Hi, we want our own robot vacuum cleaner to sell to retail chains. Until now we've only made parts for other people's appliances. Our tool shop has room, so I'd rather pay for tooling once than buy in parts we could make ourselves. Plan on 50,000 a year and about €70 each to build, all in. It steers by camera, and the chains want a UV lamp shining on the floor as it cleans. Later we'll sell a mopping tank that the owner swaps in for the dust bin. Don't design the tank now, but leave it a place.

It has to get under furniture with 85 mm of clearance and turn on the spot in a 350 mm gap between chair legs (soft bristles may stick out). Keep it under 3 kg. It should do at least 0.25 m/s on hard floors and short carpet, and leave no more than 25 mm of a room corner unswept. I want 2 kPa of suction and room for a quarter litre of dust, up to 150 g. It runs at 14.4 V and 25 W for 1.4 hours on a charge, and lasts about 750 hours in all. It mustn't drive off stairs. When it touches furniture it should do so gently and know which side it touched.

The owner empties it, cleans the filter and clears hair without tools. It must work with the charging dock we already supply: 19 V, 0.6 A, two contacts 74 mm apart, 40 mm behind the robot's nose. The same adapter also has to plug straight in (5.5 x 2.1 mm plug). It has to pass IEC 60335-2-2, and the battery IEC 62133.

# The design

**What the brief asks of the machine**

I estimate 2.5 kg. With 150 g of dust that is 26 N on the floor. If both tyres grip with a friction coefficient of 1, each pushes 13 N, which sets the peak drive torque. At 0.29 m/s the robot hits a chair leg with 0.5 × 2.65 × 0.29² = 0.11 J. A charge must hold 25 W × 1.4 h = 35 Wh.

**A shape that turns in its own width**

A square-fronted body gives a wider mouth, but its corners swing out. To turn within 350 mm, one whose front lies half its width ahead of the axle can be only 350/√2 = 247 mm wide. A round body uses the whole gap. Ours is 312 mm over the rubber strip and turns within 317 mm, because the axle lies 2 mm behind its centre.

The drive wheels stand 205 mm apart, with the 142 mm mouth between them. A trailing caster carries the nose.

**Fitting the pack and camera under 76 mm**

Four 18650 cells give 14.4 V × 3.4 Ah = 49 Wh. Side by side in one layer they need at least 65 mm fore and aft, but only 55 mm lies between caster well and UV window. Two by two they take 70 × 37 × 37 mm. The main board lies over them.

The camera looks forward and 42 degrees up from a sunken dish, so the lens adds no height. The highest points are the buttons, at 76 mm.

**The fan leaves with the bin**

A fan fixed in the body would need a second air joint to the bin and would take room from the future tank. I put fan, filters and dust room in one drawer at the rear. One foam ring seals it to the roller's duct, and two sprung contacts carry the fan's 0.9 A.

Air passes through mesh, foam and pleated filter into a sealed trough, then to the fan and out through eight slots. The price is that the bin can't be rinsed under a tap, and there is no suction while a tank is fitted.

**Wheel arms**

A motor in line with the axle doesn't fit. Outboard of the tyre there is about 28 mm, and the motor alone is 31 mm long. Inboard lies the roller. So the motor sits ahead of the tyre, and the gear case that links them is also the suspension arm.

- **Torque:** slipping both tyres takes 13 N × 0.033 m = 0.43 N m a wheel. The drive gives 0.5 N m peak and 0.12 N m continuous through 56.6:1, at 85 rpm.
- **Teeth:** at peak, the last gear (13.6 mm pitch radius) sees 37 N. Over a 6 mm face in module 0.8, with a form factor of 0.3, that is 37/(6 × 0.8 × 0.3) = 26 MPa. The same tooth count in module 0.5 would see about 65 MPa, roughly the yield of acetal. The module 0.5 wheel one stage earlier governs: 16 N on a 2.4 mm face gives 45 MPa before losses. If it fails under repeated peaks, it needs a wider face.
- **Bearings:** the wheel overhangs its case, so the output runs in a 688 ball bearing and a plain journal. The two 688s, one for each wheel, are the robot's only bought bearings outside motors and fan.
- **Spring:** 0.8 mm wire, 58 coils of 6.2 mm mean diameter, gives 0.29 N/mm. Stretched 32 mm it pulls 9.5 N. On a 41 mm lever against 48.5 mm to the tyre, that presses down with 8 N. With an empty bin each tyre carries about 11 N, so the arm rests on its stop on level floor and drops 22 mm into a dip.

**Roller and side brushes**

The roller's bristles press 1 mm into the floor and its blades 0.5 mm. It turns at 1,050 rpm with 0.04 N m, or 2.2 N at the bristle tips. Its peak is 0.15 N m, and the controller stops a jam by current.

Two side brushes of 75 mm radius reach 47 mm past the bumper. With the body touching both walls, 18 mm of the corner stays unswept.

**Feeling furniture and stairs**

One central switch couldn't tell left from right. The bumper therefore slides 4 mm and also swings 0.75 degrees about its nose, with a switch 53 degrees to each side. A nose hit presses both, a flank hit only its own.

A T-shaped leaf spring returns it. Each arm is 32 mm long, 6 mm high and 0.38 mm thick, so 3EI/L³ = 0.48 N/mm. The two give 0.6 N at rest and 4.4 N at full travel. That stores only 0.01 J, so at full speed the bumper reaches its stops. Eight infrared sensors behind a dark band let the firmware slow down first.

Three cliff sensors look down, at the nose and ahead of each wheel. The nose sensor leads the trailing caster's contact by 34 mm, which asks for 1.3 m/s² of braking, before any reaction time.

**Materials and tooling**

At 50,000 a year, injection moulds pay for nearly every plastic piece, and they suit our tool shop.

- Shells and cases are ABS. Chassis and battery door are V0 grade because they enclose the cells.
- The bumper is PC-ABS for impact, the bin PC.
- Gears are acetal. Where a case or bush is itself the roller's bearing, it is PA6.
- Contacts, leaf spring and camera bracket are stamped; gaskets are die cut.

Moulding asks for draft, even walls and bosses that draw. The top shell's eight bosses sit in radial slots, so two large mouldings may shrink differently.

The €70 decides the drives: brushed motors with moulded spur gears for wheels, brushes and roller. Only the fan is brushless, since brushes would wear fastest at 22,000 rpm. One pinion fits four motors, one large cluster gear serves wheels and roller, and both side brushes use the same drive.

**Bought parts and wiring**

I buy motors, fan, pack, camera, vision module, sensors, switches and pleated filter. Sockets stand round the main board's edge, with different plugs for 14.4 V loads, 19 V inputs and speaker. The pack feeds the board through a 6.3 A fuse, against 5.15 A with every drive at its peak. Combs and clips hold leads away from the tyres.

**Assembly and service**

Wheel modules, brush drives, roller unit, top and bin are built on their own benches. The chassis takes pads, cliff sensors, lamp and caster, then the drives, sensors and main board. Bin, top shell and bumper follow, then battery, roller and side brushes.

The owner presses a latch to draw the bin, pulls the filter tray out through its flap, and opens two finger latches to lift out the roller. The side brushes pull off. The battery sits behind two screws.

**Check against the brief**

- Height: met, 76 of 85 mm. Turning gap: met, 317 of 350 mm without bristles.
- Mass: met by estimate, 2.5 of 3 kg.
- Speed: met, 0.29 m/s by gearing against 0.25 m/s. Carpet is to be tested.
- Run time: met on paper, 49 Wh/25 W = 2.0 h when new. Over its life the pack takes 750/1.4 = 536 charges, and after them it must still hold 35 Wh. Cells of 2.6 Ah give 37.4 Wh and would have to keep 94% of it. Ours have to keep 35/49 = 71%, which is to be tested before release. They cost more, and a full charge at 0.51 A takes at least 6.7 h instead of 5.1 h.
- Suction: to be tested, with room by estimate. At 22,000 rpm the impeller's tip runs at 64.5 m/s, and 1.2 × 64.5² = 5.0 kPa is the ideal for radial blades, before losses. We need 2/5.0 = 40% of that. At 15,000 rpm the ideal is 2.3 kPa and we would need 87%, more than so small a fan gives. The same impeller's power grows with the cube of speed, here (22/15)³ = 3.2 times, so the blades are 4.1 mm wide instead of 13 mm and the fan stays at 12 W. The price is air: it moves 4.1/13 × 22/15 = 0.46 times as much. Before release the fan has to show 2 kPa within the 25 W, and that it still lifts the dust.
- Dust: met, 0.31 L free by estimate against 0.25 L; 150 g is the design load.
- Corners: 18 of 25 mm with straight bristles. If a test shows that bending costs over 6 mm of reach, they must be longer.
- Stairs: to be tested. Nothing looks down behind, so the robot may reverse only over floor it has just crossed.
- Touch: side sensing is met by layout; gentleness is to be tested. Firmware must slow the robot to 0.08 m/s before contact, so that the spring can take the 0.5 × 2.65 × 0.08² = 0.008 J.
- Care without tools: met by layout, with no screw to undo.
- Dock and adapter: the jack fits the plug. The 19 × 16 mm pads are 74 mm apart and span 33 to 49 mm behind the nose. They lie 10 mm above the floor, plus on the left; the height and polarity of the dock's contacts aren't in the brief and have to be asked for.
- Camera and UV lamp: both have their place. Steering is to be tested, and the lamp's emitters aren't in the model yet. The lamp is near-UV, 395 nm, so nobody may claim that it disinfects.
- Tank: the bay is left free and has power; the tank isn't designed.
- Life and both standards: to be tested.
- Volume: the processes suit 50,000 a year.
- €70: not costed; parts, tooling and assembly have to be priced before moulds are ordered. Shared gears, brushed motors and plain bearings serve it; 83 thread-forming screws and the dearer 3.4 Ah cells work against it.

One weak spot remains. With a full bin the centre of mass lies only 4 to 5 mm ahead of the axle, by estimate. A hard start can rock the robot onto its tail: with that centre about 42 mm up, it tips from 9.8 × 4/42 = 0.9 m/s². Firmware must therefore hold starts, and braking from reverse, to 0.5 m/s². Even that needs the centre at least 2.2 mm ahead, which has to be measured before release.

design.py (build123d, millimetres) builds the pieces and their assembly, and ends with product, the parts list, where each made piece names the folder of its shop programs. Its other words: bodies: what moves as one, the first standing still; joins: how the copies of a body hold; joints: a tree, each at 0 in the pose drawn; stops: copies that meet at the end of a range; couples: gears, screws, belts and cables; followers: pushed along until they touch; rolls: how it runs on the floor; springs: their two ends; cables: drawn only; order: each copy with the way it comes from, and how far; show: about six seconds of the product at work; along: threaded on before the wire is fixed; bends: pressed aside as the other moves; limbs: a latch, tab or flap that bends as part of its piece; yearly: how many are made in a year; spec: the ratings, loads, sizes and flows of such a product; drives: what moves each axis; tools: tool points with their payload. Part 1 of 4:

FILE: design.py
"""Robot vacuum cleaner with camera, UV lamp and a powered dust bin. The nose points to -y; +x is the robot's left."""
from collections import namedtuple
from functools import cache
from math import acos, asin, atan2, copysign, cos, degrees, hypot, pi, radians, sin, sqrt, tan

from build123d import *


SIDES = (1, -1)  # left, right
SHELL, INNER, WALL, DRAFT, SEAM = 3, 2.4, 2, 0.6, 0.25  # walls of the body, inside it and of small mouldings; their draft
SLOPE = tan(radians(DRAFT))
CORNER = WALL / 2  # the radius of the mouldings' inside corners
SHUT_OFF = 3  # the lean of an edge along which the mould's halves shut on each other
FAR = 200

# Thread-forming screws, 2.2 and 2.9 (ISO 7049): radii of pilot, clearance, head room and boss
PILOT, CLEAR, HEAD, BOSS, PILOT_DEEP = 0.87, 1.2, 2.35, 2.6, 6
BIG_PILOT, BIG_CLEAR, BIG_BOSS = 1.15, 1.6, 3.1

# Body
BELLY, CREASE_R, REAR_R, FRAME_R = 10, 130, 151, 143.3
FLOOR = BELLY + SHELL
LEDGE_Z, WAIST_Z, FRAME_TOP, DECK_Z, PANEL_Z, TOP = 24.3, 29, 66.5, 70, 73, 75
LEDGE_CORNER = 0.8  # as large as the bumper's feet and retainers leave room for
HORN_Y, COAMING_Z, FENDER_Z = 20.5, 21, 52
HORN_SEAM = ((129.5, 9), (146, 19))
COMBS, COMB_Z, COMB_SLOT = [Pos(104, 43), Pos(70, -13) * Rot(0, 0, 90)], 48, 1.9  # they hold the speaker's leads
CLIPS, CLIP_GAP = [Pos(-105, 41.9), Pos(-72, 32) * Rot(0, 0, -35), Pos(-46, 13) * Rot(0, 0, -40)], 2.4  # for the leads of jack and power switch
WELL_R, WELL_Z = 5, 40
SHRINK_PLAY = 0.5  # the top shell's bosses and screws sit in slots that point to the middle, so much longer each way
WELLS = [(s * x, y) for x, y in ((57.5, -110.5), (62, -32.5), (135, 27.5), (108.5, 83)) for s in SIDES]
MOUND, MOUND_R, MOUND_Z = (90.5, -81), 26, 8.4
PLUG_MARK, PLUG_MARK_R = (-112, 50.5), 10.5

# Top
PANEL_R, RING_PITCH, RING_SHIFT, RINGS = 137.5, 17, 3.2, 5
ISLAND_R, ISLAND_ENDS = 47.5, ((0, -70.5), (0, -4.5))
DISH_Y, DISH_R = -19, 37
DISH_ROWS = ((TOP, -19, 36), (74, -19.5, 29.5), (72, -17.5, 22.5), (69, -12.3, 14), (65.5, -7, 5.3))  # z, centre y, radius
LENS_R, LENS_GAP = 5.3, 0.3
DISH_PEG_AT, DISH_PEG_R, DISH_PEG_ANGLES = 35.2, 1.2, (-90, 45, 135)  # they centre the dish and clock it
LENS = Pos(0, 2.9, 70) * Rot(48, 0, 0)  # the camera looks along its z: forward and 42 degrees up
BUTTON_X, BUTTON_Y, BUTTON_R, BUTTON_ARM, PILL_R, PILL_TOP = 11.6, -86, 7.8, 19, 13.5, 75.7
BUTTON_SEAT, LAMP_AT = DECK_Z + 1.3, (0, -79)
PANEL_PEGS = [(s * 80, y) for y in (-70, 70) for s in SIDES]
ISLAND_PEGS = [(0, 34), (34, -70)]
KEY_BOARD_Z, KEY_BOARD_T, KEY_PLUG, KEY_SCREWS = 65.5, 1.2, (-19, -78.5), [(s * 26, BUTTON_Y) for s in SIDES]
KEY_HIGH, KEY_GAP, KEY_TRAVEL = 2.5, 0.2, 0.15  # a PTS810 tact switch, and the gap over it
HANGER_Z, CAMERA_SCREWS, VISION_SCREWS = 66, [(s * 5, 27) for s in SIDES], [(40, 12), (74, 12)]
GRILLE_ANGLE, GRILLE_Z, GRILLE_PITCH = 108, 54, 4.2
PORT_X, PORT_Y, PORT_Z, PORT_T, JACK_UP, ROCKER_UP = 142.5, 42, 50, 3.2, 8, -9

# Bumper
BUMPER_R, BUMPER_IN, BUMPER_ARC, BUMPER_END, TRAVEL = 155, 152, 89, 15, 4
RETAINER_Z, BUMPER_Z, STRIP_Z, BAND_Z, BAND_END = 17, 26.5, (27.5, 33), (34.5, 58.5), -5
RETAINER_SCREW_R, RETAINER_ANGLES, RETAINER_SEAT, BUMPER_BOSS_TOP = 151, (8.2, 37.5, 62.4, 87.4), 22.5, 34
PERCH_R, SWITCH_R, PERCH_Z, PEG_X, EYE_HIGH, SWITCH_HIGH = 141.6, 142, 43.5, 3.25, 8, 5.8  # seats of the sensors on the front wall
EYE_ANGLES, BUMP_ANGLES = [s * a for s in SIDES for a in (9, 36, 66, 84)], [s * 53 for s in SIDES]
STRIKER_R, STRIKER_X = 151, (108, 123)  # the pads that press the bump switches
NOSE_Y, NOSE_Z, NOSE_HALF = -141.7, (50, 58), 5.35  # the bumper's guide in the front wall, about which it swings
BUMPER_SWING = 0.75  # one end goes back its whole travel while the other stays out
LEAF_T, LEAF_HALF, LEAF_Z, LEAF_HIGH, LEAF_STEM, LEAF_SCREW = 0.38, 39, 36.5, 6, 10, (0, -133)
LEAF_Y, LEAF_SEAT, LEAF_PRELOAD = -FRAME_R, 45.5, 0.6
CLIFFS, CLIFF_SIZE, CLIFF_Z = ((141, 0), (143.2, 75), (143.2, -75)), (25, 8), (15.5, 28)
CLIFF_EYES, CLIFF_PANE, CLIFF_FLOOR, CLIFF_TOE = [(s * 5.9, 0) for s in SIDES], (8.6, 4.4), 1.4, 14

# Underside
CASTER_Y, CASTER_WELL_R, CASTER_ROOF, CASTER_TOP, TRAIL, CASTER_R, CASTER_WIDE = -114, 21.3, 27.1, 37, 7, 11, 19
PAD_SIZE, PAD_T, PAD_TAB, PADS, PAD_RECESS, PAD_GRIP = (19, 16), 0.38, 4, [(s * 37, -115) for s in SIDES], 0.5, 2.2
DOOR_HALF, DOOR_Y, DOOR_SCREWS, DOOR_TAB_X = 46.5, (-98, -50), [(s * 23.5, -92.5) for s in SIDES], 41.8
DOOR_GAP = 0.4  # the door's seam, which takes its gate's vestige
PACK, PACK_Y, POCKET_TOP = (70, 37, 37), -70, 52  # four 18650 cells, two by two
PACK_SOCKET, SOCKET_SIZE, NICHE_TOP = (42, -71), (5.8, 10.4), 40  # in a niche beside the pack
UV_HALF, UV_Y, UV_WIDE = 47.5, -32.8, 9.6
UV_BOARD_Z, UV_PLUG, UV_SCREWS = 18, (-30, -24), [(s * 43, -23.5) for s in SIDES]
BOARD_Z, BOARD_T, BOARD_HALF, BOARD_Y = 57, 1.6, 50, (-127, -41)
BOARD_SCREWS = [(s * x, y) for x, y in ((21.5, -120), (30, -58)) for s in SIDES]

# Spur gears (module, teeth, profile shift) and their cases
PINION, SMALL, LARGE, BRUSH_GEAR = (0.5, 12, 0.3), (0.5, 28, -0.3), (0.5, 44, -0.3), (0.5, 42, -0.3)
COARSE, AXLE_GEAR, IDLER, COUPLING = (0.8, 12, 0.3), (0.8, 34, -0.3), (0.8, 20, -0.3), (0.8, 20, 0.3)
FACE, LEVELS, CASE_DEEP, CASE_WALL, PIN_R, BACKLASH = 3, (0.3, 3.5, 6.7), 10, 1.6, 1, 0.16
CASE_HIGH, CASE_CORNER, END_PLAY = CASE_DEEP + WALL, 0.6, 0.6
PIN_LONG, PIN_SHORT, PIN_CAP, MOTOR_ROOM = 14, 12, 0.75, 11.5  # the pins stand in blind holes, so far under the outer faces
PIN_PRESS, PIN_SLIP, LEAD_IN, DOWEL_R, DOWEL_LONG = PIN_R - 0.015, PIN_R + 0.07, 0.3, 1.2, 4.5
THRUST_R, GROOVE_R, GROOVE_DEEP = 1.9, 5, 0.5  # a cluster gear's back bears on a collar; its gate's vestige runs free in a groove round that

# Motors of the 370, 500 and 385 sizes: can, nose, shaft, the two face screws, and the plate that each is screwed to
Can = namedtuple("Can", "r long nose_r nose_high shaft_r screw_at screw_d seat")
WHEEL_CAN, BRUSH_CAN, ROLLER_CAN = Can(12.2, 31, 3.2, 1.7, 1, 8.5, 3, WALL), Can(16, 19.5, 3.1, 1.7, 1, 8.5, 2.5, WALL), Can(13.85, 38, 5, 2.6, 1.15, 8, 2.5, 3.5)

# Wheel modules; places in an arm are (y, z)
TYRE_R, TYRE_WIDE, RIM_R, BLOCKS, TRACK = 33, 18, 25.5, 20, 205
AXLE_END = -13.5  # 0.5 short of the floor of the wheel's socket, as room for the gate's vestige
WHEEL_W = -11.8  # the tyre's middle from the inner face of the arm's lid
ARM_X = TRACK / 2 - WHEEL_W
AXLE, PIVOT, WHEEL_MOTOR, HOOK, DROP = (2, TYRE_R), (-46.5, 20), (-44.5, 40), (-46.5, 61), 25
ARM_SCREWS, ARM_DOWELS = [(10.5, 48.7), (-14.5, 22), (-36.5, 53.5)], [(-11, 50), (-29.5, 28)]
SPRING_X, ANCHOR_Y, HOOK_R, SLEEVE, LUG_T = 119.5, 48, 1.6, 17, 2.3
MOUNT_SCREWS = [((86.7, -60), FLOOR), ((75.6, -28), FLOOR), ((118.5, -64), 17.2), ((129, -38), 17.2)]  # place, seat of the head
PIVOT_IN, PIVOT_LONG = SLEEVE + 2.5, 35
DROP_SWITCH = (83, -18.1, 30)

# Side brushes
BRUSH, BRUSH_R, BRUSH_ANGLE, HUB_R, HUB_Z, ARM_R, TUFT_Z = (94.5, -86), 75, 21, 10.5, (3.8, 8.1), 27, 6.2
BRUSH_LID_Z, BRUSH_SCREWS, BRUSH_TABS = 32, [(1.5, s * 15.5) for s in SIDES], [(40.5, s * 12.5) for s in SIDES]
BRUSH_DOWELS = [(25, 14.3), (26.5, -14.3)]
BRUSH_SQUARE, FELT_Z, CLICK_Z = 4.2, MOUND_Z + 3.6, 10.5

# Roller and its guard
ROLLER, ROLLER_R, CORE_R, CORE_X, WIRE_X, WIRE_Y, WIRE_Z = (16, 17.5), 18.5, 9, (-66, 71), (-21, 26.5), (-1.5, 32.9), 3.5  # as they pass, the bristles press 1 into the floor and the blades 0.5
ROLLER_REST = -50
GUARD_X, GUARD_Y, GUARD_Z, MOUTH_X, MOUTH_Y = (-79, 90), (-8, 45.3), (4.8, 6.6), (-68, 74), (0.5, 34)
GUARD_SCREWS, LATCH_X, GUARD_TAB_X = [(-60 + 42 * k, 40.6) for k in range(4)], (-37.5, 43.5), (-75.3, 83.5)
HOOD_X, HOOD_R, HOOD_EARS = (-71, 77), 22, [(-22, -13), (55, -13), (-66, 42.3), (72, 42.3)]
DUCT_X, DUCT_Z, DUCT_END, DRIVE_X = (-45, 25), (35, 49), 46.2, -78
DRIVE_TABS, DRIVE_SCREWS, DRIVE_DOWELS = [(-2.5, 24.5), (26.5, 33)], [(9, 59), (20.8, 44.5), (-7, 34.2)], [(3.7, 21.7), (17, 53)]
GUARD_LEDGE_Z, SQUARE, SQUARE_LONG, ROLLER_TILT = 11.8, 6.3, 7.5, 6
CONTACT_X, CONTACT_Y, CONTACT_Z, CONTACT_T, CONTACT_PEG = (40, 64), 34.5, 69.9, 0.46, 5

# Dust bin
BIN_SIDE = ((94.3, 48.6), (96.3, 88.5), (107.6, 105))
BIN_WALL, BIN_NOTCH, BIN_FACE, BIN_DECK, BIN_RIM, BIN_TOP, BIN_GAP, BIN_OUT = 2, 82.5, 54.4, 60, 66.3, 68.5, 0.4, 110
BIN_POSTS = [(s * x, y) for x, y in ((90.5, 64), (94.7, 103.6), (37.5, 140.8)) for s in SIDES] + [(19.5, 68)]  # joined to the wall or well clear of it
BIN_DECK_TOP, BIN_GATE, CATCH_HALF, CATCH_ROOT, CATCH_LIFT = BIN_DECK + BIN_WALL, (0, 95.5), 5, 72, 3.5
DIVIDER = ((35.2, 54), (19.5, 68), (14.5, 88), (19.2, 115), (19.2, 131))
SILL_Y, SILL_X, SILL_PITCH, SIDE_RIB, BIN_RIB_Z = 60, (-74, 30), 9, ((89.3, 53), (91.3, 87)), 15  # low ribs in the floor, along sill and sides
DOORWAY_X, DOORWAY_Z, HINGE, FLAP_SWING = (-77, 29), 19.5, (51.4, 12.8), 90
ROD_R, ROD_HALF, ROD_HEAD = 1.25, 92.8, (1.8, 0.8)
GRIP_HALF, GRIP_Y, GRIP_Z, LATCH_HALF, LATCH_Y, LATCH_Z, LATCH_TRAVEL, SPRING_Y = 29, 128.5, 24, 18, (130.6, 146.6), 40, 4.5, 139.5
LATCH_STOP, LATCH_STEM_R, LATCH_SEAT_R, FINGER_NOTCH = 30, 2.3, 4.8, 15.4
PLENUM = ((-71.5, 77), (76, 77), (76, 108), (64, 121.3), (-71.5, 121.3))  # the sealed trough from filter to fan, 44.3 by 11.3 clear
PLENUM_Z = 53  # the underside of its floor
FAN, FAN_R, FAN_TOP, FAN_EAR_R, FAN_EARS = (57, 93), 35, PLENUM_Z - 1.4, 38.3, (-50, 90, 200)
FILTER_AT, FILTER_SIZE, FILTER_HIGH, FILTER_SEAL, FILTER_SQUEEZE = (-32, 97), (76, 44), 8, 2, 0.6
FILTER_Z = PLENUM_Z - FILTER_SEAL + FILTER_SQUEEZE - FILTER_HIGH
FOAM_T, MESH_T, TRAY_WALL, TRAY_STEP, TRAY_RISE, TRAY_CLICK_Y, TRAY_TAB = 3, 0.5, 1.6, 2, 1.5, -18.5, (-34, -18)
BIN_PAD_Y, FAN_LEAD = 64, (74, 59.5)


# ---------------------------------------------------------------- outlines and features

def polar(r, angle, about=(0, 0)):
    return about[0] + r * cos(radians(angle)), about[1] + r * sin(radians(angle))


def bearing_to(a, b):
    return degrees(atan2(b[1] - a[1], b[0] - a[0]))


def facing(r, angle, z=0):
    """A place on the rim, so many degrees left of the nose; its -y points outward."""
    return Rot(0, 0, angle) * Pos(0, -r, z)


def disc(r, at=(0, 0)):
    return Face(Wire.make_circle(r, Plane((*at, 0))))


def poly(*corners):
    """A closed outline; a third number rounds that corner."""
    face = Face(Wire.make_polygon([c[:2] for c in corners]))
    for x, y, r in (c for c in corners if len(c) > 2):
        face = face.fillet_2d(r, [face.vertices().sort_by_distance((x, y, 0))[0]])
    return face if face.normal_at().Z > 0 else -face


def rect(x0, x1, y0, y1, r=0):
    return poly(*[(x, y, r) if r else (x, y) for x, y in ((x0, y0), (x1, y0), (x1, y1), (x0, y1))])


def oblong(size, at=(0, 0), r=0, more=0):
    return rect(at[0] - size[0] / 2 - more, at[0] + size[0] / 2 + more, at[1] - size[1] / 2 - more, at[1] + size[1] / 2 + more, r)


def slot(a, b, r):
    way = bearing_to(a, b)
    start, end = ([polar(r, way + turn, c) for turn in turns] for c, turns in ((a, (90, 180, 270)), (b, (-90, 0, 90))))
    return Face(Wire([Edge.make_three_point_arc(*start), Edge.make_line(start[2], end[0]),
                      Edge.make_three_point_arc(*end), Edge.make_line(end[2], start[0])]))


def ribbon(way, half, bend=5):
    """The outline of a wall that follows a way, with round bends."""
    path = Wire.make_polygon(way, close=False)
    bends = [path.vertices().sort_by_distance((x, y, 0))[0] for x, y in way[1:-1]]
    face = Face((path.fillet_2d(bend, bends) if bends else path).offset_2d(half))
    return face if face.normal_at().Z > 0 else -face


def radial_slot(at, r):
    """It holds a boss sideways, and lets two large mouldings shrink unlike."""
    return slot(*[polar(s * SHRINK_PLAY, bearing_to((0, 0), at), at) for s in SIDES], r)


def hexagon(across):
    return poly(*[polar(across / sqrt(3), 60 * k) for k in range(6)])


def grown(outline, by):
    return Face(outline.face().outer_wire().offset_2d(by, kind=Kind.INTERSECTION))


def blunted(outline, r):
    """An outline with its outer corners rounded."""
    return Face(grown(outline, -r).outer_wire().offset_2d(r))


def paired(outline):
    """An outline and its mirror image across the robot's middle."""
    return [outline, outline.mirror(Plane.YZ)]


def prism(outline, z0, z1, draft=DRAFT, on=Plane.XY):
    """The outline at z0, drawn to z1; it narrows on the way by the draft."""
    solid = Solid.extrude(outline.face().moved(Pos(0, 0, z0)), (0, 0, z1 - z0))
    if draft:
        sides = [f for f in solid.faces() if f.bounding_box().size.Z > abs(z1 - z0) / 2]
        solid = solid.draft(sides, Plane((0, 0, z0), z_dir=(0, 0, copysign(1, z1 - z0))), draft)
    return solid.moved(on if isinstance(on, Location) else on.location)


def cone(at, r, z0, z1, draft=DRAFT, on=Plane.XY):
    high, base = abs(z1 - z0), Plane((*at, z0), x_dir=(1, 0, 0), z_dir=(0, 0, copysign(1, z1 - z0)))
    solid = Solid.make_cone(r, r - high * tan(radians(draft)), high, base) if draft else Solid.make_cylinder(r, high, base)
    return solid.moved(on if isinstance(on, Location) else on.location)


def spun(*profile, at=(0, 0)):
    """A profile of (r, z) turned about an upright axis; the seam lies to the rear."""
    return Solid.revolve(Plane.YZ * poly(*profile), 360, Axis.Z).moved(Pos(*at))


def pad(outlines, z0, z1, draft=DRAFT, on=Plane.XY, mode=Mode.ADD):
    add([prism(o, z0, z1, draft, on) for o in (outlines if isinstance(outlines, list) else [outlines])], mode=mode)


def pocket(outlines, z0, z1, draft=DRAFT, on=Plane.XY):
    pad(outlines, z0, z1, draft, on, Mode.SUBTRACT)


def posts(places, r, z0, z1, draft=DRAFT, on=Plane.XY, mode=Mode.ADD):
    add([cone(at, r, z0, z1, draft, on) for at in places], mode=mode)


def bores(places, r, z0, z1, draft=DRAFT, on=Plane.XY):
    posts(places, r, z0, z1, draft, on, Mode.SUBTRACT)


def pilots(places, z, way=-1, deep=PILOT_DEEP, r=PILOT, on=Plane.XY):
    """Cored holes for thread-forming screws, with a lead-in."""
    hole = spun((0, 0), (r + 0.3, 0), (r, way * 0.3), (r - deep * SLOPE, way * deep), (0, way * deep))
    add([(on if isinstance(on, Location) else on.location) * Pos(*at, z) * hole for at in places], mode=Mode.SUBTRACT)


def lead_ins(places, r, z, way, deep=LEAD_IN):
    """Chamfers at the mouths of holes that run from z along way."""
    cut(*[cone(at, r + deep, z, z + way * (deep + 0.1), 45) for at in places])


def beads(reach, z, long, r, turns=(0, 180)):
    """Round ribs that lie along x and stand so far out in y: the clicks of a push fit, or their grooves."""
    return [cone((reach - r, z), r, -long / 2, long / 2, 0, Rot(0, 0, turn) * ALONG_X.location) for turn in turns]


def cut(*solids):
    add(list(solids), mode=Mode.SUBTRACT)


def keep(solid):
    add(solid, mode=Mode.INTERSECT)


def inside_corners(solid, least=50):
    """The edges along which two faces meet in a hollow corner, turning by so many degrees or more."""
    normals, corners = {}, ShapeList()
    for face in solid.faces():
        for edge in face.edges():
            normal = face.normal_at(edge @ 0.5)
            other = normals.setdefault(edge, normal)
            if normal.get_angle(other) > least and normal.cross(other).dot(edge % 0.5) < 0:
                corners.append(edge)
    return corners


MID = [(0, 0)]
ALONG_Y = Plane.XZ  # outlines in (x, z); its height is -y
ALONG_X = Plane.YZ  # outlines in (y, z); its height is x


# ---------------------------------------------------------------- gear trains

def tip_r(gear):
    module, count, shift = gear
    return module * (count / 2 + 1 + shift)


def spacing(a, b):
    return a[0] * (a[1] + b[1]) / 2


def teeth(gear):
    """Involute teeth of 20 degrees, the first on +x."""
    module, count, shift = gear
    pressure, tip = radians(20), tip_r(gear)
    base, root = module * count / 2 * cos(pressure), tip - 2.25 * module

    def half(r):
        roll = acos(min(1, base / r))
        return degrees((pi / 2 + 2 * shift * tan(pressure) - BACKLASH / 2) / count + tan(pressure) - pressure - tan(roll) + roll)

    foot, edges = max(base, root), []
    for k in range(count):
        angle, pitch = 360 * k / count, 360 / count
        up, down = ([polar(r, angle + s * half(r)) for r in (foot, (2 * foot + tip) / 3, tip)] for s in (-1, 1))
        gap = [down[0], polar(root, angle + half(foot)), polar(root, angle + pitch - half(foot)), polar(foot, angle + pitch - half(foot))]
        gap = gap if foot - root > 0.2 else [gap[0], polar(root, angle + pitch / 2), gap[3]] if foot > root else gap[::3]
        edges += [Edge.make_three_point_arc(*up), Edge.make_line(up[2], down[2]), Edge.make_three_point_arc(*down[::-1])]
        edges += [Edge.make_line(a, b) for a, b in zip(gap, gap[1:])]
    return Face(Wire(edges))


def between(a, b, reach):
    """The centre that lies the same reach from two others, to the right of the way from a to b."""
    return polar(reach, bearing_to(a, b) - degrees(acos(hypot(b[0] - a[0], b[1] - a[1]) / 2 / reach)), a)


def phases(centres, stages, first=0):
    """The angle of each gear, from the output back to the motor, at which the teeth mesh."""
    angles = [first]
    for a, b, (wheel, pinion) in zip(centres, centres[1:], stages):
        way = bearing_to(a, b)
        angles.append(way + 180 + 180 / pinion[1] + (way - angles[-1]) * wheel[1] / pinion[1])
    return angles


# Each train runs from its output to its motor.
ARM_STAGES = [(AXLE_GEAR, COARSE), (LARGE, PINION), (SMALL, PINION), (SMALL, PINION)]  # 56.6 : 1
ARM_THIRD = polar(spacing(*ARM_STAGES[0]), 170, AXLE)
ARM_SECOND = polar(spacing(*ARM_STAGES[1]), 146, ARM_THIRD)
ARM_TRAIN = [AXLE, ARM_THIRD, ARM_SECOND, between(WHEEL_MOTOR, ARM_SECOND, spacing(*ARM_STAGES[2])), WHEEL_MOTOR]
BRUSH_STAGES = [(BRUSH_GEAR, PINION)] * 3  # 42.9 : 1
BRUSH_STEP = spacing(*BRUSH_STAGES[0])
BRUSH_KNEE = 70  # the angle at each cluster; gears that must not mesh stand 15.5 apart, 1 clear of each other's tips
BRUSH_WAY = bearing_to((0, 0), polar(BRUSH_STEP, 180 - BRUSH_KNEE, (2 * BRUSH_STEP, 0)))
BRUSH_SECOND = polar(BRUSH_STEP, BRUSH_WAY)
BRUSH_FIRST = polar(BRUSH_STEP, BRUSH_WAY + BRUSH_KNEE - 180, BRUSH_SECOND)
BRUSH_TRAIN = [(0, 0), BRUSH_SECOND, BRUSH_FIRST, polar(BRUSH_STEP, BRUSH_WAY, BRUSH_FIRST)]
ROLLER_STAGES = [(COUPLING, IDLER), (IDLER, COARSE), (LARGE, PINION)]  # 6.1 : 1
ROLLER_IDLER = polar(spacing(*ROLLER_STAGES[0]), 112, ROLLER)
ROLLER_FIRST = polar(spacing(*ROLLER_STAGES[1]), 112, ROLLER_IDLER)
ROLLER_TRAIN = [ROLLER, ROLLER_IDLER, ROLLER_FIRST, polar(spacing(*ROLLER_STAGES[2]), 154, ROLLER_FIRST)]


def rooms(train, stages):
    return [(at, tip_r(wheel) + 0.6) for at, (wheel, _) in zip(train, stages)] + [(train[-1], MOTOR_ROOM)]


def motor_angle(train):
    """The motor's two face screws stand square to its mesh."""
    return bearing_to(train[-1], train[-2]) + 90


def motor_screws(train, can):
    return [polar(s * can.screw_at, motor_angle(train), train[-1]) for s in SIDES]


def brush_box(s):
    """The frame of a side brush's gear case: x toward the robot's middle, z down from the lid's inner face."""
    return Pos(s * BRUSH[0], BRUSH[1], BRUSH_LID_Z) * Rot(0, 0, 90 + s * 90) * Rot(180, 0, 0)


def plan(place):
    return place.position.X, place.position.Y


BRUSH_POSTS = [plan(brush_box(s) * Pos(*at)) for s in SIDES for at in BRUSH_TABS]
RETAINER_SCREWS = [plan(facing(RETAINER_SCREW_R, a)) for a in RETAINER_ANGLES]
EYE_PERCHES, BUMP_PERCHES = [facing(PERCH_R, a, PERCH_Z) for a in EYE_ANGLES], [facing(SWITCH_R, a, PERCH_Z) for a in BUMP_ANGLES]
PERCHES = EYE_PERCHES + BUMP_PERCHES
DROP_PERCHES = [Pos(s * DROP_SWITCH[0], *DROP_SWITCH[1:]) for s in SIDES]
PEGS = [(s * PEG_X, 0) for s in SIDES]
DROP_SCREWS = [(s * (DROP_SWITCH[0] + PEG_X), DROP_SWITCH[1]) for s in SIDES]
FAN_SCREWS = [polar(FAN_EAR_R, a, FAN) for a in FAN_EARS]
DISH_PEGS = [polar(DISH_PEG_AT, a, (0, DISH_Y)) for a in DISH_PEG_ANGLES]


# ---------------------------------------------------------------- chassis

def behind(y, z0, z1):
    return prism(rect(-FAR, FAR, y, FAR), z0, z1)


def mounds(inset):
    """The bulges over the side brushes."""
    r, z = MOUND_R - inset, MOUND_Z + inset
    return [spun((0, z), (15.5, z, 25), (r, z + 1.9), (r + 0.3, LEDGE_Z + 1), (0, LEDGE_Z + 1), at=(s * MOUND[0], MOUND[1])) for s in SIDES]


@cache
def rear_hull():
    return spun((0, BELLY), (CREASE_R, BELLY), (REAR_R - 0.3, 22.4), (REAR_R, LEDGE_Z + 1), (REAR_R - 0.05, WAIST_Z), (0, WAIST_Z))


@cache
def hull():
    """The chassis as one solid: a tall wall behind the bumper, low horns under the top shell."""
    front = spun((0, BELLY), (CREASE_R, BELLY), (FRAME_R - 0.3, 17.8), (FRAME_R, LEDGE_Z + 1), (FRAME_R - 0.4, FRAME_TOP), (0, FRAME_TOP))
    front -= prism(rect(-FAR, FAR, HORN_Y + WALL, FAR), 0, TOP, -DRAFT)
    return front.fuse(rear_hull() & behind(HORN_Y, WAIST_Z + 1, 0), *[m & cone((0, 0), FRAME_R - 0.6, 0, TOP, -DRAFT) for m in mounds(0)])


@cache
def hollow():
    front = spun((0, FLOOR), (CREASE_R - 0.8, FLOOR), (FRAME_R - 3.4, 19.4, 1.5), (FRAME_R - 2.9, FRAME_TOP + 1), (0, FRAME_TOP + 1))
    rear = spun((0, FLOOR), (CREASE_R - 0.8, FLOOR), (REAR_R - SHELL - 0.1, 24.1, 1.5), (REAR_R - SHELL, WAIST_Z + 1), (0, WAIST_Z + 1))
    inside = cone((0, 0), FRAME_R - 3.8, 0, TOP, -DRAFT)
    relief = cone((0, 0), FRAME_R - 2.2, 19.5, TOP, -DRAFT) & prism(rect(88, 108, -107, -84), 19.5, TOP, -DRAFT)  # for a brush's gear case
    return front.fuse(rear & behind(HORN_Y + WALL + 0.4, WAIST_Z + 2, 0), *[m & inside for m in mounds(WALL)], *paired(relief))


MOUNT_FRONT = ((70, -63.5), (113.5, -63.5), (114, -69.5), (119.8, -69.5), (126.7, -58.5), (129.2, -50.2), (133.9, -32.6))
MOUNT_REAR, WHEEL_SLOT = ((92.5, -21.5), (70, -21.5, 8)), ((129, -32.6), (129, HORN_Y), (112.7, HORN_Y, 3.5), (112.7, 38.2, CORNER), (92.5, 38.2, CORNER))  # 1.7 behind the tyre at mid drop


def wheel_opening(more=0):
    return grown(poly(*MOUNT_FRONT, *WHEEL_SLOT, *MOUNT_REAR), SEAM + more)


def door_outline():
    front, rear = DOOR_Y
    return poly((-DOOR_HALF, rear, 2), (-DOOR_HALF, front + 8, 2), (-30, front, 4), (30, front, 4), (DOOR_HALF, front + 8, 2), (DOOR_HALF, rear, 2))


def bay_outline(more=0):
    side = [*BIN_SIDE, (BIN_SIDE[-1][0], FAR)]
    return blunted(grown(poly(*side, *[(-x, y) for x, y in side[::-1]]), BIN_GAP + more), 0.9 + more)


def guard_opening():
    x0, x1, y0, y1 = GUARD_X[0] - 0.3, GUARD_X[1] + 0.3, GUARD_Y[0] - 0.3, GUARD_Y[1] + 0.3
    return poly((x0, y0), (x1, y0), (x1, y1), (x0, y1), (x0, 28.3), (DRIVE_X - CASE_HIGH - 0.4, 28.3, 3), (DRIVE_X - CASE_HIGH - 0.4, 3.7, 3), (x0, 3.7))


# Ribs on the left of chassis and top shell: the height that each reaches, and its way
FLOOR_RIBS = [(WELL_Z, [(65.3, -125.5), WELLS[0], (47.8, -100), (47.8, -46), WELLS[2]]), (WELL_Z, [(19, -102), (47.8, -100)])]
RIM_RIBS = [(WELL_Z, [(17, -128.5), (45, -124.5), WELLS[0]]), (WAIST_Z - 1, [(136, 62), (SPRING_X, 58), WELLS[6], (97, 83)])]
BOARD_RIB, CROSS_RIB, RIB_T = (BOARD_Z - 2, [(47.8, -98), (47.8, -48)]), [(s * 80, -17.8) for s in SIDES], SHELL - 0.2
TOP_RIBS = [(58.5, [(74, -104), (110, -68), (91.4, -56), (91.4, -19)]), (58.5, [(129.5, -30), (129.5, 18)]), (WELL_Z + 6, [(118, 57), WELLS[6]]),
            (DECK_Z - 1.2, [(0, -63), (92, -63)]), (BIN_TOP + 0.4, [(82, 50), (82, 110)]),
            (FENDER_Z + 0.4, [(91.4, -19), (91.4, 39.5), (113, 39.5)])]  # the last carries the wheel well up to the deck


def ribs(table, root, thick):
    return [rib for end, way in table for a, b in zip(way, way[1:]) for rib in paired(prism(slot(a, b, thick / 2), root, end))]


def floor_ribs(table):
    return [rib for end, way in table for rib in paired(prism(ribbon(way, RIB_T / 2, 3), BELLY + 1, end))]


def rooted(wall, rise=0.59):
    """The foot of a wall, rounded into a patch of the chassis's floor; outside the crease the floor rises so steeply."""
    top, box = FLOOR - 0.03, wall.bounding_box()
    solid = spun((0, 0), (FAR, 0), (FAR, top + rise * (FAR - CREASE_R)), (CREASE_R - 0.8, top), (0, top)) + wall
    roots = inside_corners(solid).filter_by(lambda edge: edge.bounding_box().size.Z < edge.length * 0.8 and edge.center().Z < WAIST_Z)
    return solid.fillet(INNER / 2, roots) & prism(rect(box.min.X - 3, box.max.X + 3, box.min.Y - 3, box.max.Y + 3), BELLY + 1.5, WAIST_Z - 2, 0)


def tower(at, r, top, draft=DRAFT):
    """A round wall with a rounded foot; r holds at the belly."""
    foot, head = (r - (z - BELLY) * tan(radians(draft)) for z in (FLOOR, top))
    return spun((0, BELLY), (foot + 1.5, BELLY), (foot + 1.5, FLOOR - 0.03), (foot, FLOOR - 0.03, INNER / 2), (head, top), (0, top), at=at)


def pad_slots(at):
    return [oblong((PAD_T + 0.14, PAD_TAB + 0.2), (at[0] + s * (PAD_SIZE[0] + PAD_T) / 2, at[1])) for s in SIDES]


def cliff_clicks(more=0):
    return [Pos(s * 6, 0) * bead for s in SIDES for bead in beads(CLIFF_SIZE[1] / 2 + 0.27 + more, CLIFF_Z[1] - 3, 5 + 10 * more, 0.7 + more)]


def sway(y):
    """How far the bumper moves sideways at y when it swings."""
    return (y - NOSE_Y) * sin(radians(BUMPER_SWING))


def bumper_ledge():
    """The bumper slides and swings on it. The notches of the two end bosses stop each end by itself; the others only give room."""
    ledge = rect(-FAR, FAR, -FAR, HORN_Y - 1.5) - disc(FRAME_R - 1)
    for centre in [(0, TRAVEL)] + [(s * sway(0), TRAVEL / 2) for s in SIDES]:
        ledge &= disc(BUMPER_IN + 0.8, centre)
    *front, (_, end) = RETAINER_SCREWS
    notches = [slot((x, y), (x, y + TRAVEL), BOSS + 0.4 + sway(y)) for x, y in front] + [rect(FRAME_R + 1.7, FAR, end - BOSS - 0.03, end + BOSS + TRAVEL + 0.03)]
    return ledge - [notch for left in notches for notch in paired(left)]


def make_chassis():
    niche = rect(PACK[0] / 2 - 1, PACK_SOCKET[0] + 3.6, PACK_SOCKET[1] - 9.5, PACK_SOCKET[1] + 9.5, 1)
    caster, pocket_plan = [(0, CASTER_Y)], oblong(PACK[:2], (0, PACK_Y), 2, 1)
    brushes, anchors = [(s * BRUSH[0], BRUSH[1]) for s in SIDES], [(s * SPRING_X, ANCHOR_Y) for s in SIDES]
    cliffs, cross_rib = [facing(*c) for c in CLIFFS], prism(ribbon(CROSS_RIB, RIB_T / 2), BELLY + 1, WAIST_Z)
    with BuildPart() as p:
        add(hull())
        cut(hollow())
        pad(bumper_ledge(), LEDGE_Z, LEDGE_Z + WALL, 0)
        fillet(inside_corners(p.part).filter_by(lambda edge: edge.length > FRAME_R and edge.center().Z > LEDGE_Z - 1), LEDGE_CORNER)
        # Walls of the bin's bay, the wheel wells, the screw wells and the battery pocket
        room = rear_hull() + cone((0, 0), REAR_R - SHELL - 0.4, WAIST_Z - 1, TOP)
        add(prism(bay_outline(2.6), BELLY, BIN_RIM - 0.2) & room)
        inside = spun((0, BELLY + 1), (CREASE_R - 0.3, BELLY + 1), (REAR_R - 1.2, 23), (REAR_R - 1.2, TOP), (0, TOP))
        low = [prism(rect(60, 89.5, -60, 0), COAMING_Z, TOP, -DRAFT), prism(rect(85, FAR, -60, -19.5), COAMING_Z, TOP, -DRAFT), prism(rect(110, FAR, -FAR, -55), COAMING_Z, TOP, -DRAFT)]
        add([wall & inside.fuse(*mounds(1)) for wall in paired(prism(wheel_opening(2.1), BELLY, FENDER_Z).cut(*low))])
        add([tower(at, WELL_R + INNER, WELL_Z + 3.5, 1) & inside for at in WELLS])
        pad(grown(door_outline(), WALL), BELLY + 1, FLOOR + WALL, 0)
        pad(grown(pocket_plan, SHELL), FLOOR, POCKET_TOP + 1.8)
        pad(grown(niche, 2.8), FLOOR, NICHE_TOP + WALL)
        add(cone(caster[0], CASTER_WELL_R + INNER, BELLY, CASTER_ROOF + INNER) & inside)
        # The walls' and ribs' feet are rounded into the floor
        wheel_walls = paired(rect(90.2, 115, -15, 40.5, 3.3)) + paired(rect(67.7, 90, -65.8, -19.2, 10.3))  # where they stand on the level
        feet = [rooted(prism(bay_outline(2.6) & disc(175), BELLY, BIN_RIM)), rooted(cone(caster[0], CASTER_WELL_R + INNER, BELLY, TOP))]
        feet += [rooted(prism(wall, BELLY, COAMING_Z - 1)) for wall in [grown(pocket_plan, SHELL), *wheel_walls]]
        feet += [rooted(rib) for rib in floor_ribs(FLOOR_RIBS) + [cross_rib]] + [rooted(rib, 0) for rib in floor_ribs(RIM_RIBS)]
        level = (inside & (cone((0, 0), FRAME_R - 3.6, 0, TOP, 0) + behind(HORN_Y + SHELL, TOP, 0))).cut(*mounds(1))
        for foot in feet:
            add(foot & level)
        posts(caster, 4, CASTER_ROOF, CASTER_TOP)
        # Sockets of the cliff sensors
        socket = oblong(CLIFF_SIZE, r=2.5, more=1.35)
        add([prism(socket, LEDGE_Z + 1, z, on=at) for at in cliffs for z in (CLIFF_Z[0] - 0.5, CLIFF_Z[1] + WALL)])
        # Ribs and bosses
        add([rib & inside for rib in floor_ribs([*FLOOR_RIBS, *RIM_RIBS, BOARD_RIB]) + [cross_rib]])
        posts(BOARD_SCREWS[:2], BOSS + 0.4, BELLY + 1, BOARD_Z)
        posts(BOARD_SCREWS[2:], BOSS, POCKET_TOP + 1, BOARD_Z)
        posts(DOOR_SCREWS, BOSS, FLOOR + 1, FLOOR + 9)
        posts(BRUSH_POSTS, BOSS, BELLY + 1, BRUSH_LID_Z - CASE_HIGH)
        posts(HOOD_EARS[:2], BOSS, BELLY + 1, COAMING_Z)
        posts(UV_SCREWS, BOSS, BELLY + 1, UV_BOARD_Z)
        posts([LEAF_SCREW], BOSS + 0.2, CASTER_ROOF + 1, LEAF_SEAT)
        posts(brushes, 8.2, MOUND_Z + 1.5, FELT_Z + 3.4)
        posts(anchors, 2.9, BELLY + 1, HOOK[1] - 4)
        posts(anchors, HOOK_R, HOOK[1] - 4, FRAME_TOP + 0.5)
        pad([oblong((1.6, 12), (x, y + 4)) for x, y in anchors], BELLY + 1, WELL_Z)
        add([prism(rect(-5.4, 5.4, -1.9, 2.1), BELLY + 1 - DROP_SWITCH[2], 0, on=at) for at in DROP_PERCHES])
        pad(rect(-7, 7, 0, 2.4), 17, GRILLE_Z + 5, on=facing(141.2, GRILLE_ANGLE))
        pad(rect(-10.5, -6, 0.1, 2.3), 17, WELL_Z + 3, on=facing(141.2, GRILLE_ANGLE))
        add([prism(rect(-1.2, 1.2, -3.6, 3.6), BELLY + 1, COMB_Z, on=at) for at in COMBS])
        cut(*[prism(oblong((4, COMB_SLOT)), COMB_Z - 5, COMB_Z, -DRAFT, at) for at in COMBS])
        # Openings
        pocket(bay_outline(), BELLY - 0.1, TOP, -DRAFT)
        pocket(rect(DUCT_X[0] - 6, DUCT_X[1] + 6, GUARD_Y[1] - 2, BIN_FACE), DUCT_Z[0] - 6, TOP, -DRAFT)
        pocket(guard_opening(), 0, COAMING_Z, 0)
        cut(*[prism(o, COAMING_Z, z, -DRAFT) for o in paired(wheel_opening()) for z in (0, FENDER_Z + 1)])
        bores(WELLS, WELL_R + 0.1, 5, WELL_Z, 1)
        pocket([radial_slot(at, BIG_CLEAR + 0.1) for at in WELLS], WELL_Z - 1, WELL_Z + 4, 0)
        pocket([radial_slot(at, BIG_BOSS + 0.25) for at in WELLS], WELL_Z + 3.5, WELL_Z + WALL)
        cut(spun((0, 5), (CASTER_WELL_R + 0.25, 5), (CASTER_WELL_R, FLOOR + WALL + 1), (CASTER_WELL_R - 0.12, CASTER_ROOF), (0, CASTER_ROOF), at=caster[0]))
        bores(caster, 2.1, CASTER_ROOF, CASTER_TOP, 0)
        pocket(grown(door_outline(), DOOR_GAP), 5, FLOOR, 0)
        cell_room = prism(pocket_plan, FLOOR, POCKET_TOP)
        cut(cell_room.fillet(CORNER, cell_room.edges().group_by(Axis.Z)[-1]))
        pocket([oblong((6, 7), (s * DOOR_TAB_X, DOOR_Y[1] + DOOR_GAP - 3.5)) for s in SIDES], 5, COAMING_Z, 0)
        pocket([oblong((6, 6), (s * DOOR_TAB_X, DOOR_Y[1] + 2)) for s in SIDES], FLOOR, COAMING_Z, 0)
        pocket(niche, FLOOR, NICHE_TOP)
        pocket(oblong(SOCKET_SIZE, PACK_SOCKET, more=0.1), NICHE_TOP - 1, NICHE_TOP + WALL, 0)
        bores(DOOR_SCREWS, BOSS + 1.2, FLOOR, FLOOR + 1.5, 0)
        pocket(oblong((2 * UV_HALF, UV_WIDE), (0, UV_Y), 1, 0.1), 5, FLOOR + 1, 0)
        pocket(rect(-51, 51, -126.5, -103.5, 2), 5, BELLY + PAD_RECESS, 0)
        pocket([o for at in PADS for o in pad_slots(at)], 5, FLOOR + 1, 0)
        pocket([oblong((5, 5), (x + s * (PAD_SIZE[0] / 2 + 1), y)) for x, y in PADS for s in SIDES], FLOOR + 0.1, BELLY + PAD_RECESS + PAD_GRIP, 0)
        pocket(disc(PLUG_MARK_R + 0.3, PLUG_MARK) - disc(PLUG_MARK_R - 0.3, PLUG_MARK), 5, BELLY + 0.3, 0)
        pocket([disc(HUB_R + 1.3, at) - disc(HUB_R + 0.2, at) for at in brushes], 5, MOUND_Z + 0.6, 0)
        skin = spun((CREASE_R - 5, 5), (CREASE_R - 5, BELLY + 0.4), (CREASE_R - 0.1, BELLY + 0.4), (REAR_R - 0.4, 22.8), (REAR_R, 5))
        cut(*[seam & skin for seam in paired(prism(slot(*HORN_SEAM, 0.5), 5, LEDGE_Z, 0))])
        bores(brushes, 4.3, 0, FELT_Z, 0)
        bores(brushes, 6.7, FELT_Z + 4, MOUND_Z + WALL)
        cut(*[prism(rect(-3, 3, 3.7, 6.5, 0.5), CLIFF_Z[1] - 2.5, CLIFF_Z[1] + 3, -DRAFT, facing(FRAME_R, a)) for _, a in CLIFFS])
        cut(*[prism(rect(-7, 7, -4, 2.5), 0, 30, -DRAFT, at) for at in PERCHES])
        pocket(oblong((LEAF_STEM + 1, 8), (0, LEAF_Y + 2)), LEAF_Z + LEAF_HIGH, TOP, -DRAFT)
        # What hangs in the openings: bosses of the wheel mounts and roller housing, ledges of the guard's latches
        for ((x, y), seat), tie in zip(MOUNT_SCREWS, ((0, -3), (-5.2, 0), (0, -5.2), (2.8, -0.7))):
            pad(paired(slot((x, y), (x + tie[0], y + tie[1]), BOSS - 0.2)), seat + 1.7, seat + 8.5, DRAFT if seat > FLOOR else -DRAFT)
            pilots([(s * x, y) for s in SIDES], seat + 1.7, 1)
        pad([slot((x, y), (x, y + 2.6), BOSS) for x, y in HOOD_EARS[2:]], 14.3, COAMING_Z, -DRAFT)
        pad([rect(x - 12, x + 12, GUARD_Y[1] - 1.1, GUARD_Y[1] + 1) for x in LATCH_X], BELLY, GUARD_LEDGE_Z, 0)
        cut(*[prism(oblong(CLIFF_SIZE, r=1.2, more=0.03), CLIFF_Z[1], 5, -DRAFT, at) for at in cliffs])
        cut(*[at * groove for at in cliffs for groove in cliff_clicks(0.02)])
        cut(*[prism(oblong((1.1, 2.8), (CLIFF_SIZE[0] / 2, 0)), CLIFF_Z[0] + 1.6, 5, -DRAFT, at) for at in cliffs])  # room for the housing's gate
        add([cone(peg, 1.02, -0.5, 4, 0, at) for at in PERCHES for peg in PEGS] + [cone((-x, y), 1.02, -0.5, 4, 0, at) for at, (x, y) in zip(DROP_PERCHES, PEGS)])
        pilots(DROP_SCREWS, DROP_SWITCH[2], deep=5, r=0.66)
        pilots(BOARD_SCREWS, BOARD_Z, deep=5.5)
        pilots(DOOR_SCREWS, FLOOR + 1.5, 1)
        pilots(BRUSH_POSTS, BRUSH_LID_Z - CASE_HIGH)
        pilots(HOOD_EARS, COAMING_Z, deep=5.5)
        pilots(UV_SCREWS, UV_BOARD_Z)
        pilots([LEAF_SCREW], LEAF_SEAT, deep=7)
    return p.part


@cache
def make_left_mount():
    """The cover under the wheel motor; its two lugs carry the arm's pivot pin."""
    (y, z), outline = PIVOT, poly(*MOUNT_FRONT, (92.5, -32.6), *MOUNT_REAR)
    with BuildPart() as p:
        pad(outline, 0, COAMING_Z, 0)
        keep(hull())
        cut(hollow())
        for at, seat in MOUNT_SCREWS:
            add(cone(at, HEAD + 0.9, seat + 1.7, BELLY + 0.5, -DRAFT) & hull())
        for x, thick in ((ARM_X - PIVOT_IN - 1.4, LUG_T + 1.3), (ARM_X + CASE_HIGH + 0.3, LUG_T)):
            lug = poly((y - 3.6, BELLY), (y + 3.6, BELLY), (y + 3.4, z + 3.4, 3), (y - 3.4, z + 3.4, 3))
            add(prism(lug, x, x + thick, 0, ALONG_X) & prism(rect(x, x + thick, y - 5, y + 5), BELLY + 1, z + 5) & hull())
        keep(prism(outline, 0, TOP, 0))
        for at, seat in MOUNT_SCREWS:
            bores([at], HEAD, seat, 0, -DRAFT)
            bores([at], CLEAR, 0, seat + 2, 0)
        bores([PIVOT], 1.485, ARM_X - PIVOT_IN - 0.05, ARM_X + 20, 0, ALONG_X)  # blind; the wheel well's wall shuts the other end
    return p.part


def make_right_mount():
    return mirror(make_left_mount(), Plane.YZ)


def make_battery_door():
    with BuildPart() as p:
        pad(door_outline(), BELLY, FLOOR, 0)
        bores([(0, CASTER_Y)], CASTER_WELL_R + 0.2, 0, TOP, 0)
        posts(DOOR_SCREWS, BOSS + 0.9, FLOOR, FLOOR + 1.5, 0)
        bores(DOOR_SCREWS, HEAD, BELLY, FLOOR, 0)
        bores(DOOR_SCREWS, CLEAR, BELLY, TOP, 0)
        pocket(rect(-30, 30, -84, -56, 2), BELLY, BELLY + 0.3, 0)  # bed of the rating label
        tab = poly((-3, 0), (0, 0), (0, 0.3), (2.5, 0.3), (2.5, 1.7), (-3, 1.7))
        for s in SIDES:
            pad(tab, s * DOOR_TAB_X - 2.6, s * DOOR_TAB_X + 2.6, 0, Pos(0, DOOR_Y[1], FLOOR) * ALONG_X.location)
    return p.part


def make_uv_window():
    """The lamp's emitters are near-UV, 395 nm, which acrylic passes."""
    with BuildPart() as p:
        pad(oblong((2 * UV_HALF, UV_WIDE), r=1), FLOOR, BELLY, 0)
        pad(oblong((2 * UV_HALF, UV_WIDE), r=1, more=1.2), FLOOR, FLOOR + 1.3, 0)
        pocket(oblong((2 * UV_HALF, UV_WIDE), more=-1.3), FLOOR + 1.3, BELLY + 1.7, 0)
        pad([oblong((1.6, UV_WIDE - 1), (s * (UV_HALF - 0.2), 0)) for s in SIDES], FLOOR + 1, UV_BOARD_Z)  # the lamp board bears on these
        facet = prism(poly(*[polar(1.7, 90 * k) for k in range(4)]), BELLY, BELLY + 0.4, 65)
        cut(*[Pos(4 * (k - 11) + 2 * (row == 0), 2.2 * row) * facet for row in (-1, 0, 1) for k in range(23 - (row == 0))])
    return p.part


def make_cliff_housing():
    """Opaque: emitter and receiver each have a room and a window of their own, and the sensor's board shuts the wall between them."""
    low, high = CLIFF_Z
    with BuildPart() as p:
        pad(oblong(CLIFF_SIZE, r=1.2), high, low, -DRAFT)
        add(cliff_clicks())
        pocket([oblong((10.4, 5.8), at, 0.5) for at in CLIFF_EYES], high, low + CLIFF_FLOOR)
        pocket(rect(-3.2, 3.2, -2.9, 5), high, high - 4, 0)  # room for the plug and its lead
        pocket([oblong(CLIFF_PANE, at, 0.5) for at in CLIFF_EYES], low, low + CLIFF_FLOOR, 0)
    return p.part


def make_cliff_window():
    """It passes infrared. Its flange lies inside the housing, on z = 0."""
    with BuildPart() as p:
        pad(oblong((CLIFF_PANE[0] + 0.7, CLIFF_PANE[1] + 0.9), r=0.5), 0, 0.9, 0)
        pad(oblong(CLIFF_PANE, r=0.5, more=-0.05), 0, 0.3 - CLIFF_FLOOR, 0)
    return p.part

def bent_strip(t, r, first, *bends):
    """The section of a strip that runs along +x on y = 0, from -first to 0, and on through bends of (angle, leg)."""
    at, way = (0, t / 2), 0
    faces = {s: [Edge.make_line((-first, (1 + s) * t / 2), (0, (1 + s) * t / 2))] for s in SIDES}
    for angle, leg in bends:
        hand = copysign(1, angle)
        centre = polar(r + t / 2, way + hand * 90, at)
        for s in SIDES:
            arc = [polar(r + (1 - hand * s) * t / 2, way - hand * 90 + angle * k / 2, centre) for k in range(3)]
            faces[s] += [Edge.make_three_point_arc(*arc), Edge.make_line(arc[2], polar(leg, way + angle, arc[2]))]
        way += angle
        at = polar(leg, way, polar(r + t / 2, way - hand * 90, centre))
    return Face(Wire(faces[1] + faces[-1] + [Edge.make_line(faces[1][k] @ u, faces[-1][k] @ u) for k, u in ((0, 0), (-1, 1))]))


PAD_BEND_R, PAD_LEG, PAD_RELIEF = 0.4, 3.8, 0.8


def contact_pad(*tab):
    """Its face lies on z = 0; two tabs pass through the moulding, and the wire is soldered to one."""
    half = PAD_SIZE[0] / 2
    with BuildPart() as p:
        pad(oblong(PAD_SIZE, r=1), 0, PAD_T, 0)
        pocket([oblong((2.4, PAD_TAB + 2 * PAD_RELIEF), (s * half, 0)) for s in SIDES], 0, PAD_T, 0)
        for turn in (0, 180):
            pad(bent_strip(PAD_T, PAD_BEND_R, 2, *tab), -PAD_TAB / 2, PAD_TAB / 2, 0, Rot(0, 0, turn) * Pos(half - PAD_BEND_R, 0) * ALONG_Y.location)
    return p.part


def make_contact_pad():
    """The tabs are folded over once it is in place."""
    straight = PAD_GRIP - PAD_BEND_R - 0.2
    return contact_pad((90, straight), (-90, PAD_LEG - straight - pi / 2 * (PAD_BEND_R + PAD_T / 2)))


# ---------------------------------------------------------------- top

def bin_doorway():
    return prism(rect(-BIN_SIDE[-1][0] - 1.3, BIN_SIDE[-1][0] + 1.3, 90, FAR), BIN_TOP + 0.5, 0, -DRAFT)


def grille_holes():
    middle = plan(facing(REAR_R, GRILLE_ANGLE))[1]
    return [(middle + GRILLE_PITCH * (k - (4 - abs(row)) / 2), GRILLE_Z + GRILLE_PITCH * row) for row in range(-2, 3) for k in range(5 - abs(row))]


def outward(angle):
    """Outlines in (round the rim, z); the height is the radius."""
    return Rot(0, 0, angle) * ALONG_Y.location


PORTS = outward(-90) * Pos(-PORT_Y, PORT_Z, PORT_X) * Rot(-DRAFT, 0, 0)
PORT_RECESS = rect(-6.5, 6.5, ROCKER_UP - 8.5, JACK_UP + 6.5, 2)


def shell_room(more=0):
    return spun((0, DECK_Z), (144, DECK_Z), (REAR_R - SHELL - 0.45 + more, 68.6), (REAR_R - SHELL + more, WAIST_Z - 1), (0, WAIST_Z - 1))


def make_top_shell():
    with BuildPart() as p:
        add(spun((0, PANEL_Z), (PANEL_R + 0.3, PANEL_Z), (PANEL_R + 0.4, 68.5), (FRAME_R - 0.2, 68.5), (FRAME_R - 0.2, FRAME_TOP), (0, FRAME_TOP)))
        rear = spun((0, PANEL_Z), (PANEL_R + 0.6, PANEL_Z), (PANEL_R + 0.7, 74.3), (140, 74.3), (REAR_R - 0.45, 71, 1.5), (REAR_R, WAIST_Z), (0, WAIST_Z))
        ends = poly((-FAR, HORN_Y + (FAR - FRAME_R) * SLOPE), (-FRAME_R, HORN_Y), (FRAME_R, HORN_Y), (FAR, HORN_Y + (FAR - FRAME_R) * SLOPE), (FAR, FAR), (-FAR, FAR))
        add(rear & prism(ends, WAIST_Z - 1, TOP))
        cut(spun((0, DECK_Z), (135.3, DECK_Z), (135.4, FRAME_TOP), (FRAME_R + 0.3, FRAME_TOP), (FRAME_R + 0.75, WAIST_Z - 1), (0, WAIST_Z - 1)))
        cut(shell_room() & behind(HORN_Y + WALL + 0.3, WAIST_Z - 2, TOP))
        cut(bin_doorway())
        # Ribs, bosses, stops of the wheel arms and the catch of the bin's latch
        add(ribs(TOP_RIBS, DECK_Z + 0.5, WALL))
        posts(WELLS, BIG_BOSS, WELL_Z + WALL, DECK_Z + 0.5, -DRAFT)
        pilots(WELLS, WELL_Z + WALL, 1, 11, BIG_PILOT)
        pocket([disc(2.1, at) & disc(PANEL_R + 0.55) for at in WELLS], PANEL_Z, WELL_Z + 15)
        posts(KEY_SCREWS, BOSS, DECK_Z, KEY_BOARD_Z + KEY_BOARD_T)
        pilots(KEY_SCREWS, KEY_BOARD_Z + KEY_BOARD_T, 1, 5.6)
        posts(CAMERA_SCREWS + VISION_SCREWS, BOSS, DECK_Z, HANGER_Z)
        pilots(CAMERA_SCREWS + VISION_SCREWS, HANGER_Z, 1, 6.3)
        for perches, high in ((EYE_PERCHES, EYE_HIGH), (BUMP_PERCHES, SWITCH_HIGH)):  # tongues keep the sensors on their pegs
            add([prism(rect(-2, 2, -0.8, 1.2), FRAME_TOP + 0.5 - PERCH_Z, high + 0.15, on=at) for at in perches])
        anchors = [(s * SPRING_X, ANCHOR_Y) for s in SIDES]
        pad([radial_slot(at, HOOK_R + 1.6) for at in anchors], DECK_Z, HOOK[1] + 4)
        pocket([radial_slot(at, HOOK_R + 0.2) for at in anchors], HOOK[1] + 4, DECK_Z - 1)
        stop_z = AXLE[1] + rooms(ARM_TRAIN, ARM_STAGES)[0][1] + CASE_WALL - 0.09
        pad(paired(rect(ARM_X + 9.6, ARM_X + 11.8, AXLE[0] - 5, AXLE[0] + 5)), DECK_Z, stop_z)
        pad(rect(-16, 16, LATCH_Y[0] + 4.8, LATCH_Y[0] + 6.8), DECK_Z, BIN_TOP + 0.5, 0)
        pocket([rect(x - 4.5, x + 4.5, CONTACT_Y - 8.5, BIN_PAD_Y + 1.5, 1) for x in CONTACT_X], DECK_Z, DECK_Z + 1.6, 0)
        bores([(x, CONTACT_Y) for x in CONTACT_X], HEAD + 0.3, DECK_Z, TOP, 0)
        pocket(rect(-13, 13, LATCH_Y[0] - 2, LATCH_Y[0] + 4.8), DECK_Z, TOP, 0)
        bores([(0, DISH_Y)], DISH_R - 2, DECK_Z, TOP, 0)
        bores(DISH_PEGS, DISH_PEG_R + 0.1, DECK_Z, TOP, 0)
        add([prism(oblong((6, 1.6), (0, s * (CLIP_GAP + 1.6) / 2)), DECK_Z, DECK_Z - 4.5, on=at) for at in CLIPS for s in SIDES])
        pocket(rect(-21.5, 21.5, BUTTON_Y - BUTTON_ARM + 3, BUTTON_Y + 10, 3), DECK_Z, TOP, 0)
        pocket(rect(-16, 16, BUTTON_Y - BUTTON_ARM - 4, BUTTON_Y, 3), BUTTON_SEAT - 0.1, TOP, 0)  # the buttons' eyes lie trapped here
        bores(PANEL_PEGS + ISLAND_PEGS, 1.6, DECK_Z, TOP, 0)
        bores(grille_holes(), 0.65, 134, REAR_R, 0, ALONG_X)  # the speaker's grille
        # A recess on the right for the jack and the power switch
        add(prism(poly((-7.5, -20), (7.5, -20), (9, 21), (-9, 21)), -PORT_T, 8, 0, PORTS) & cone((0, 0), REAR_R - 1.5, 0, TOP))
        pocket(PORT_RECESS, 0, 8, -3, PORTS)
        bores([(0, JACK_UP)], 4.1, -PORT_T - 1, 0, 0, PORTS)
        pocket(oblong((8.8, 13.4), (0, ROCKER_UP)), -PORT_T - 1, 0, 0, PORTS)
    return p.part


def make_top_panel():
    with BuildPart() as p:
        with BuildSketch(Plane.YZ):
            add(poly((0, PANEL_Z), (PANEL_R, PANEL_Z), (PANEL_R - 0.1, TOP, 1.2), (0, TOP)))
        revolve(axis=Axis.Z)
        for k in range(1, RINGS + 1):
            r = PANEL_R - RING_PITCH * k
            cut(spun((r - 0.45, TOP + 0.1), (r - 0.15, TOP - 0.3), (r + 0.15, TOP - 0.3), (r + 0.45, TOP + 0.1), at=(0, -RING_SHIFT * k)))
        pocket(slot(*ISLAND_ENDS, ISLAND_R + SEAM), PANEL_Z, TOP, 0)
        posts(PANEL_PEGS, 1.5, PANEL_Z, DECK_Z, 3)
    return p.part


def make_island():
    buttons = [(s * BUTTON_X, BUTTON_Y) for s in SIDES]
    with BuildPart() as p:
        with BuildSketch(Plane.XY.offset(PANEL_Z)):
            add(slot(*ISLAND_ENDS, ISLAND_R - SEAM))
            with Locations((0, DISH_Y)):
                Circle(DISH_R + SEAM, mode=Mode.SUBTRACT)
        extrude(amount=TOP - PANEL_Z)
        chamfer(p.edges().group_by(Axis.Z)[-1], 0.3)
        pad(slot(*buttons, PILL_R), TOP, PILL_TOP, 40)
        bores(buttons, BUTTON_R + 0.3, PANEL_Z, PILL_TOP, 0)
        bores([LAMP_AT], 0.785, PANEL_Z, PILL_TOP, 0)
        posts(ISLAND_PEGS, 1.5, PANEL_Z, DECK_Z, 3)
        posts([(x, y - BUTTON_ARM) for x, y in buttons], 1.01, PANEL_Z, BUTTON_SEAT, 0)
    return p.part


def dish_bowl(lower):
    rows = [Wire.make_circle(r + 0.5 * lower * (k > 0), Plane((0, y + 0.2 * lower * (k > 1), z - lower), x_dir=(0, -1, 0))) for k, (z, y, r) in enumerate(DISH_ROWS)]
    return Solid.make_loft(rows)


def make_camera_dish():
    with BuildPart() as p:
        add(spun((0, PANEL_Z), (DISH_R - SEAM, PANEL_Z), (DISH_R - SEAM, TOP - 0.3), (DISH_R - 0.55, TOP), (0, TOP), at=(0, DISH_Y)))
        add(dish_bowl(WALL) & cone((0, DISH_Y), DISH_R - 2.3, 60, TOP, 0))
        cut(dish_bowl(0))
        posts(DISH_PEGS, DISH_PEG_R, PANEL_Z + 0.3, DECK_Z + 0.5, 1)
        bores(MID, LENS_R + LENS_GAP, -6, 4, 0, LENS)
        cut(Solid.extrude(LENS * Pos(0, 0, 0.35) * disc(LENS_R + LENS_GAP - 0.05), (0, 0, -12)))  # the hole's lower side is relieved along the pull
    return p.part
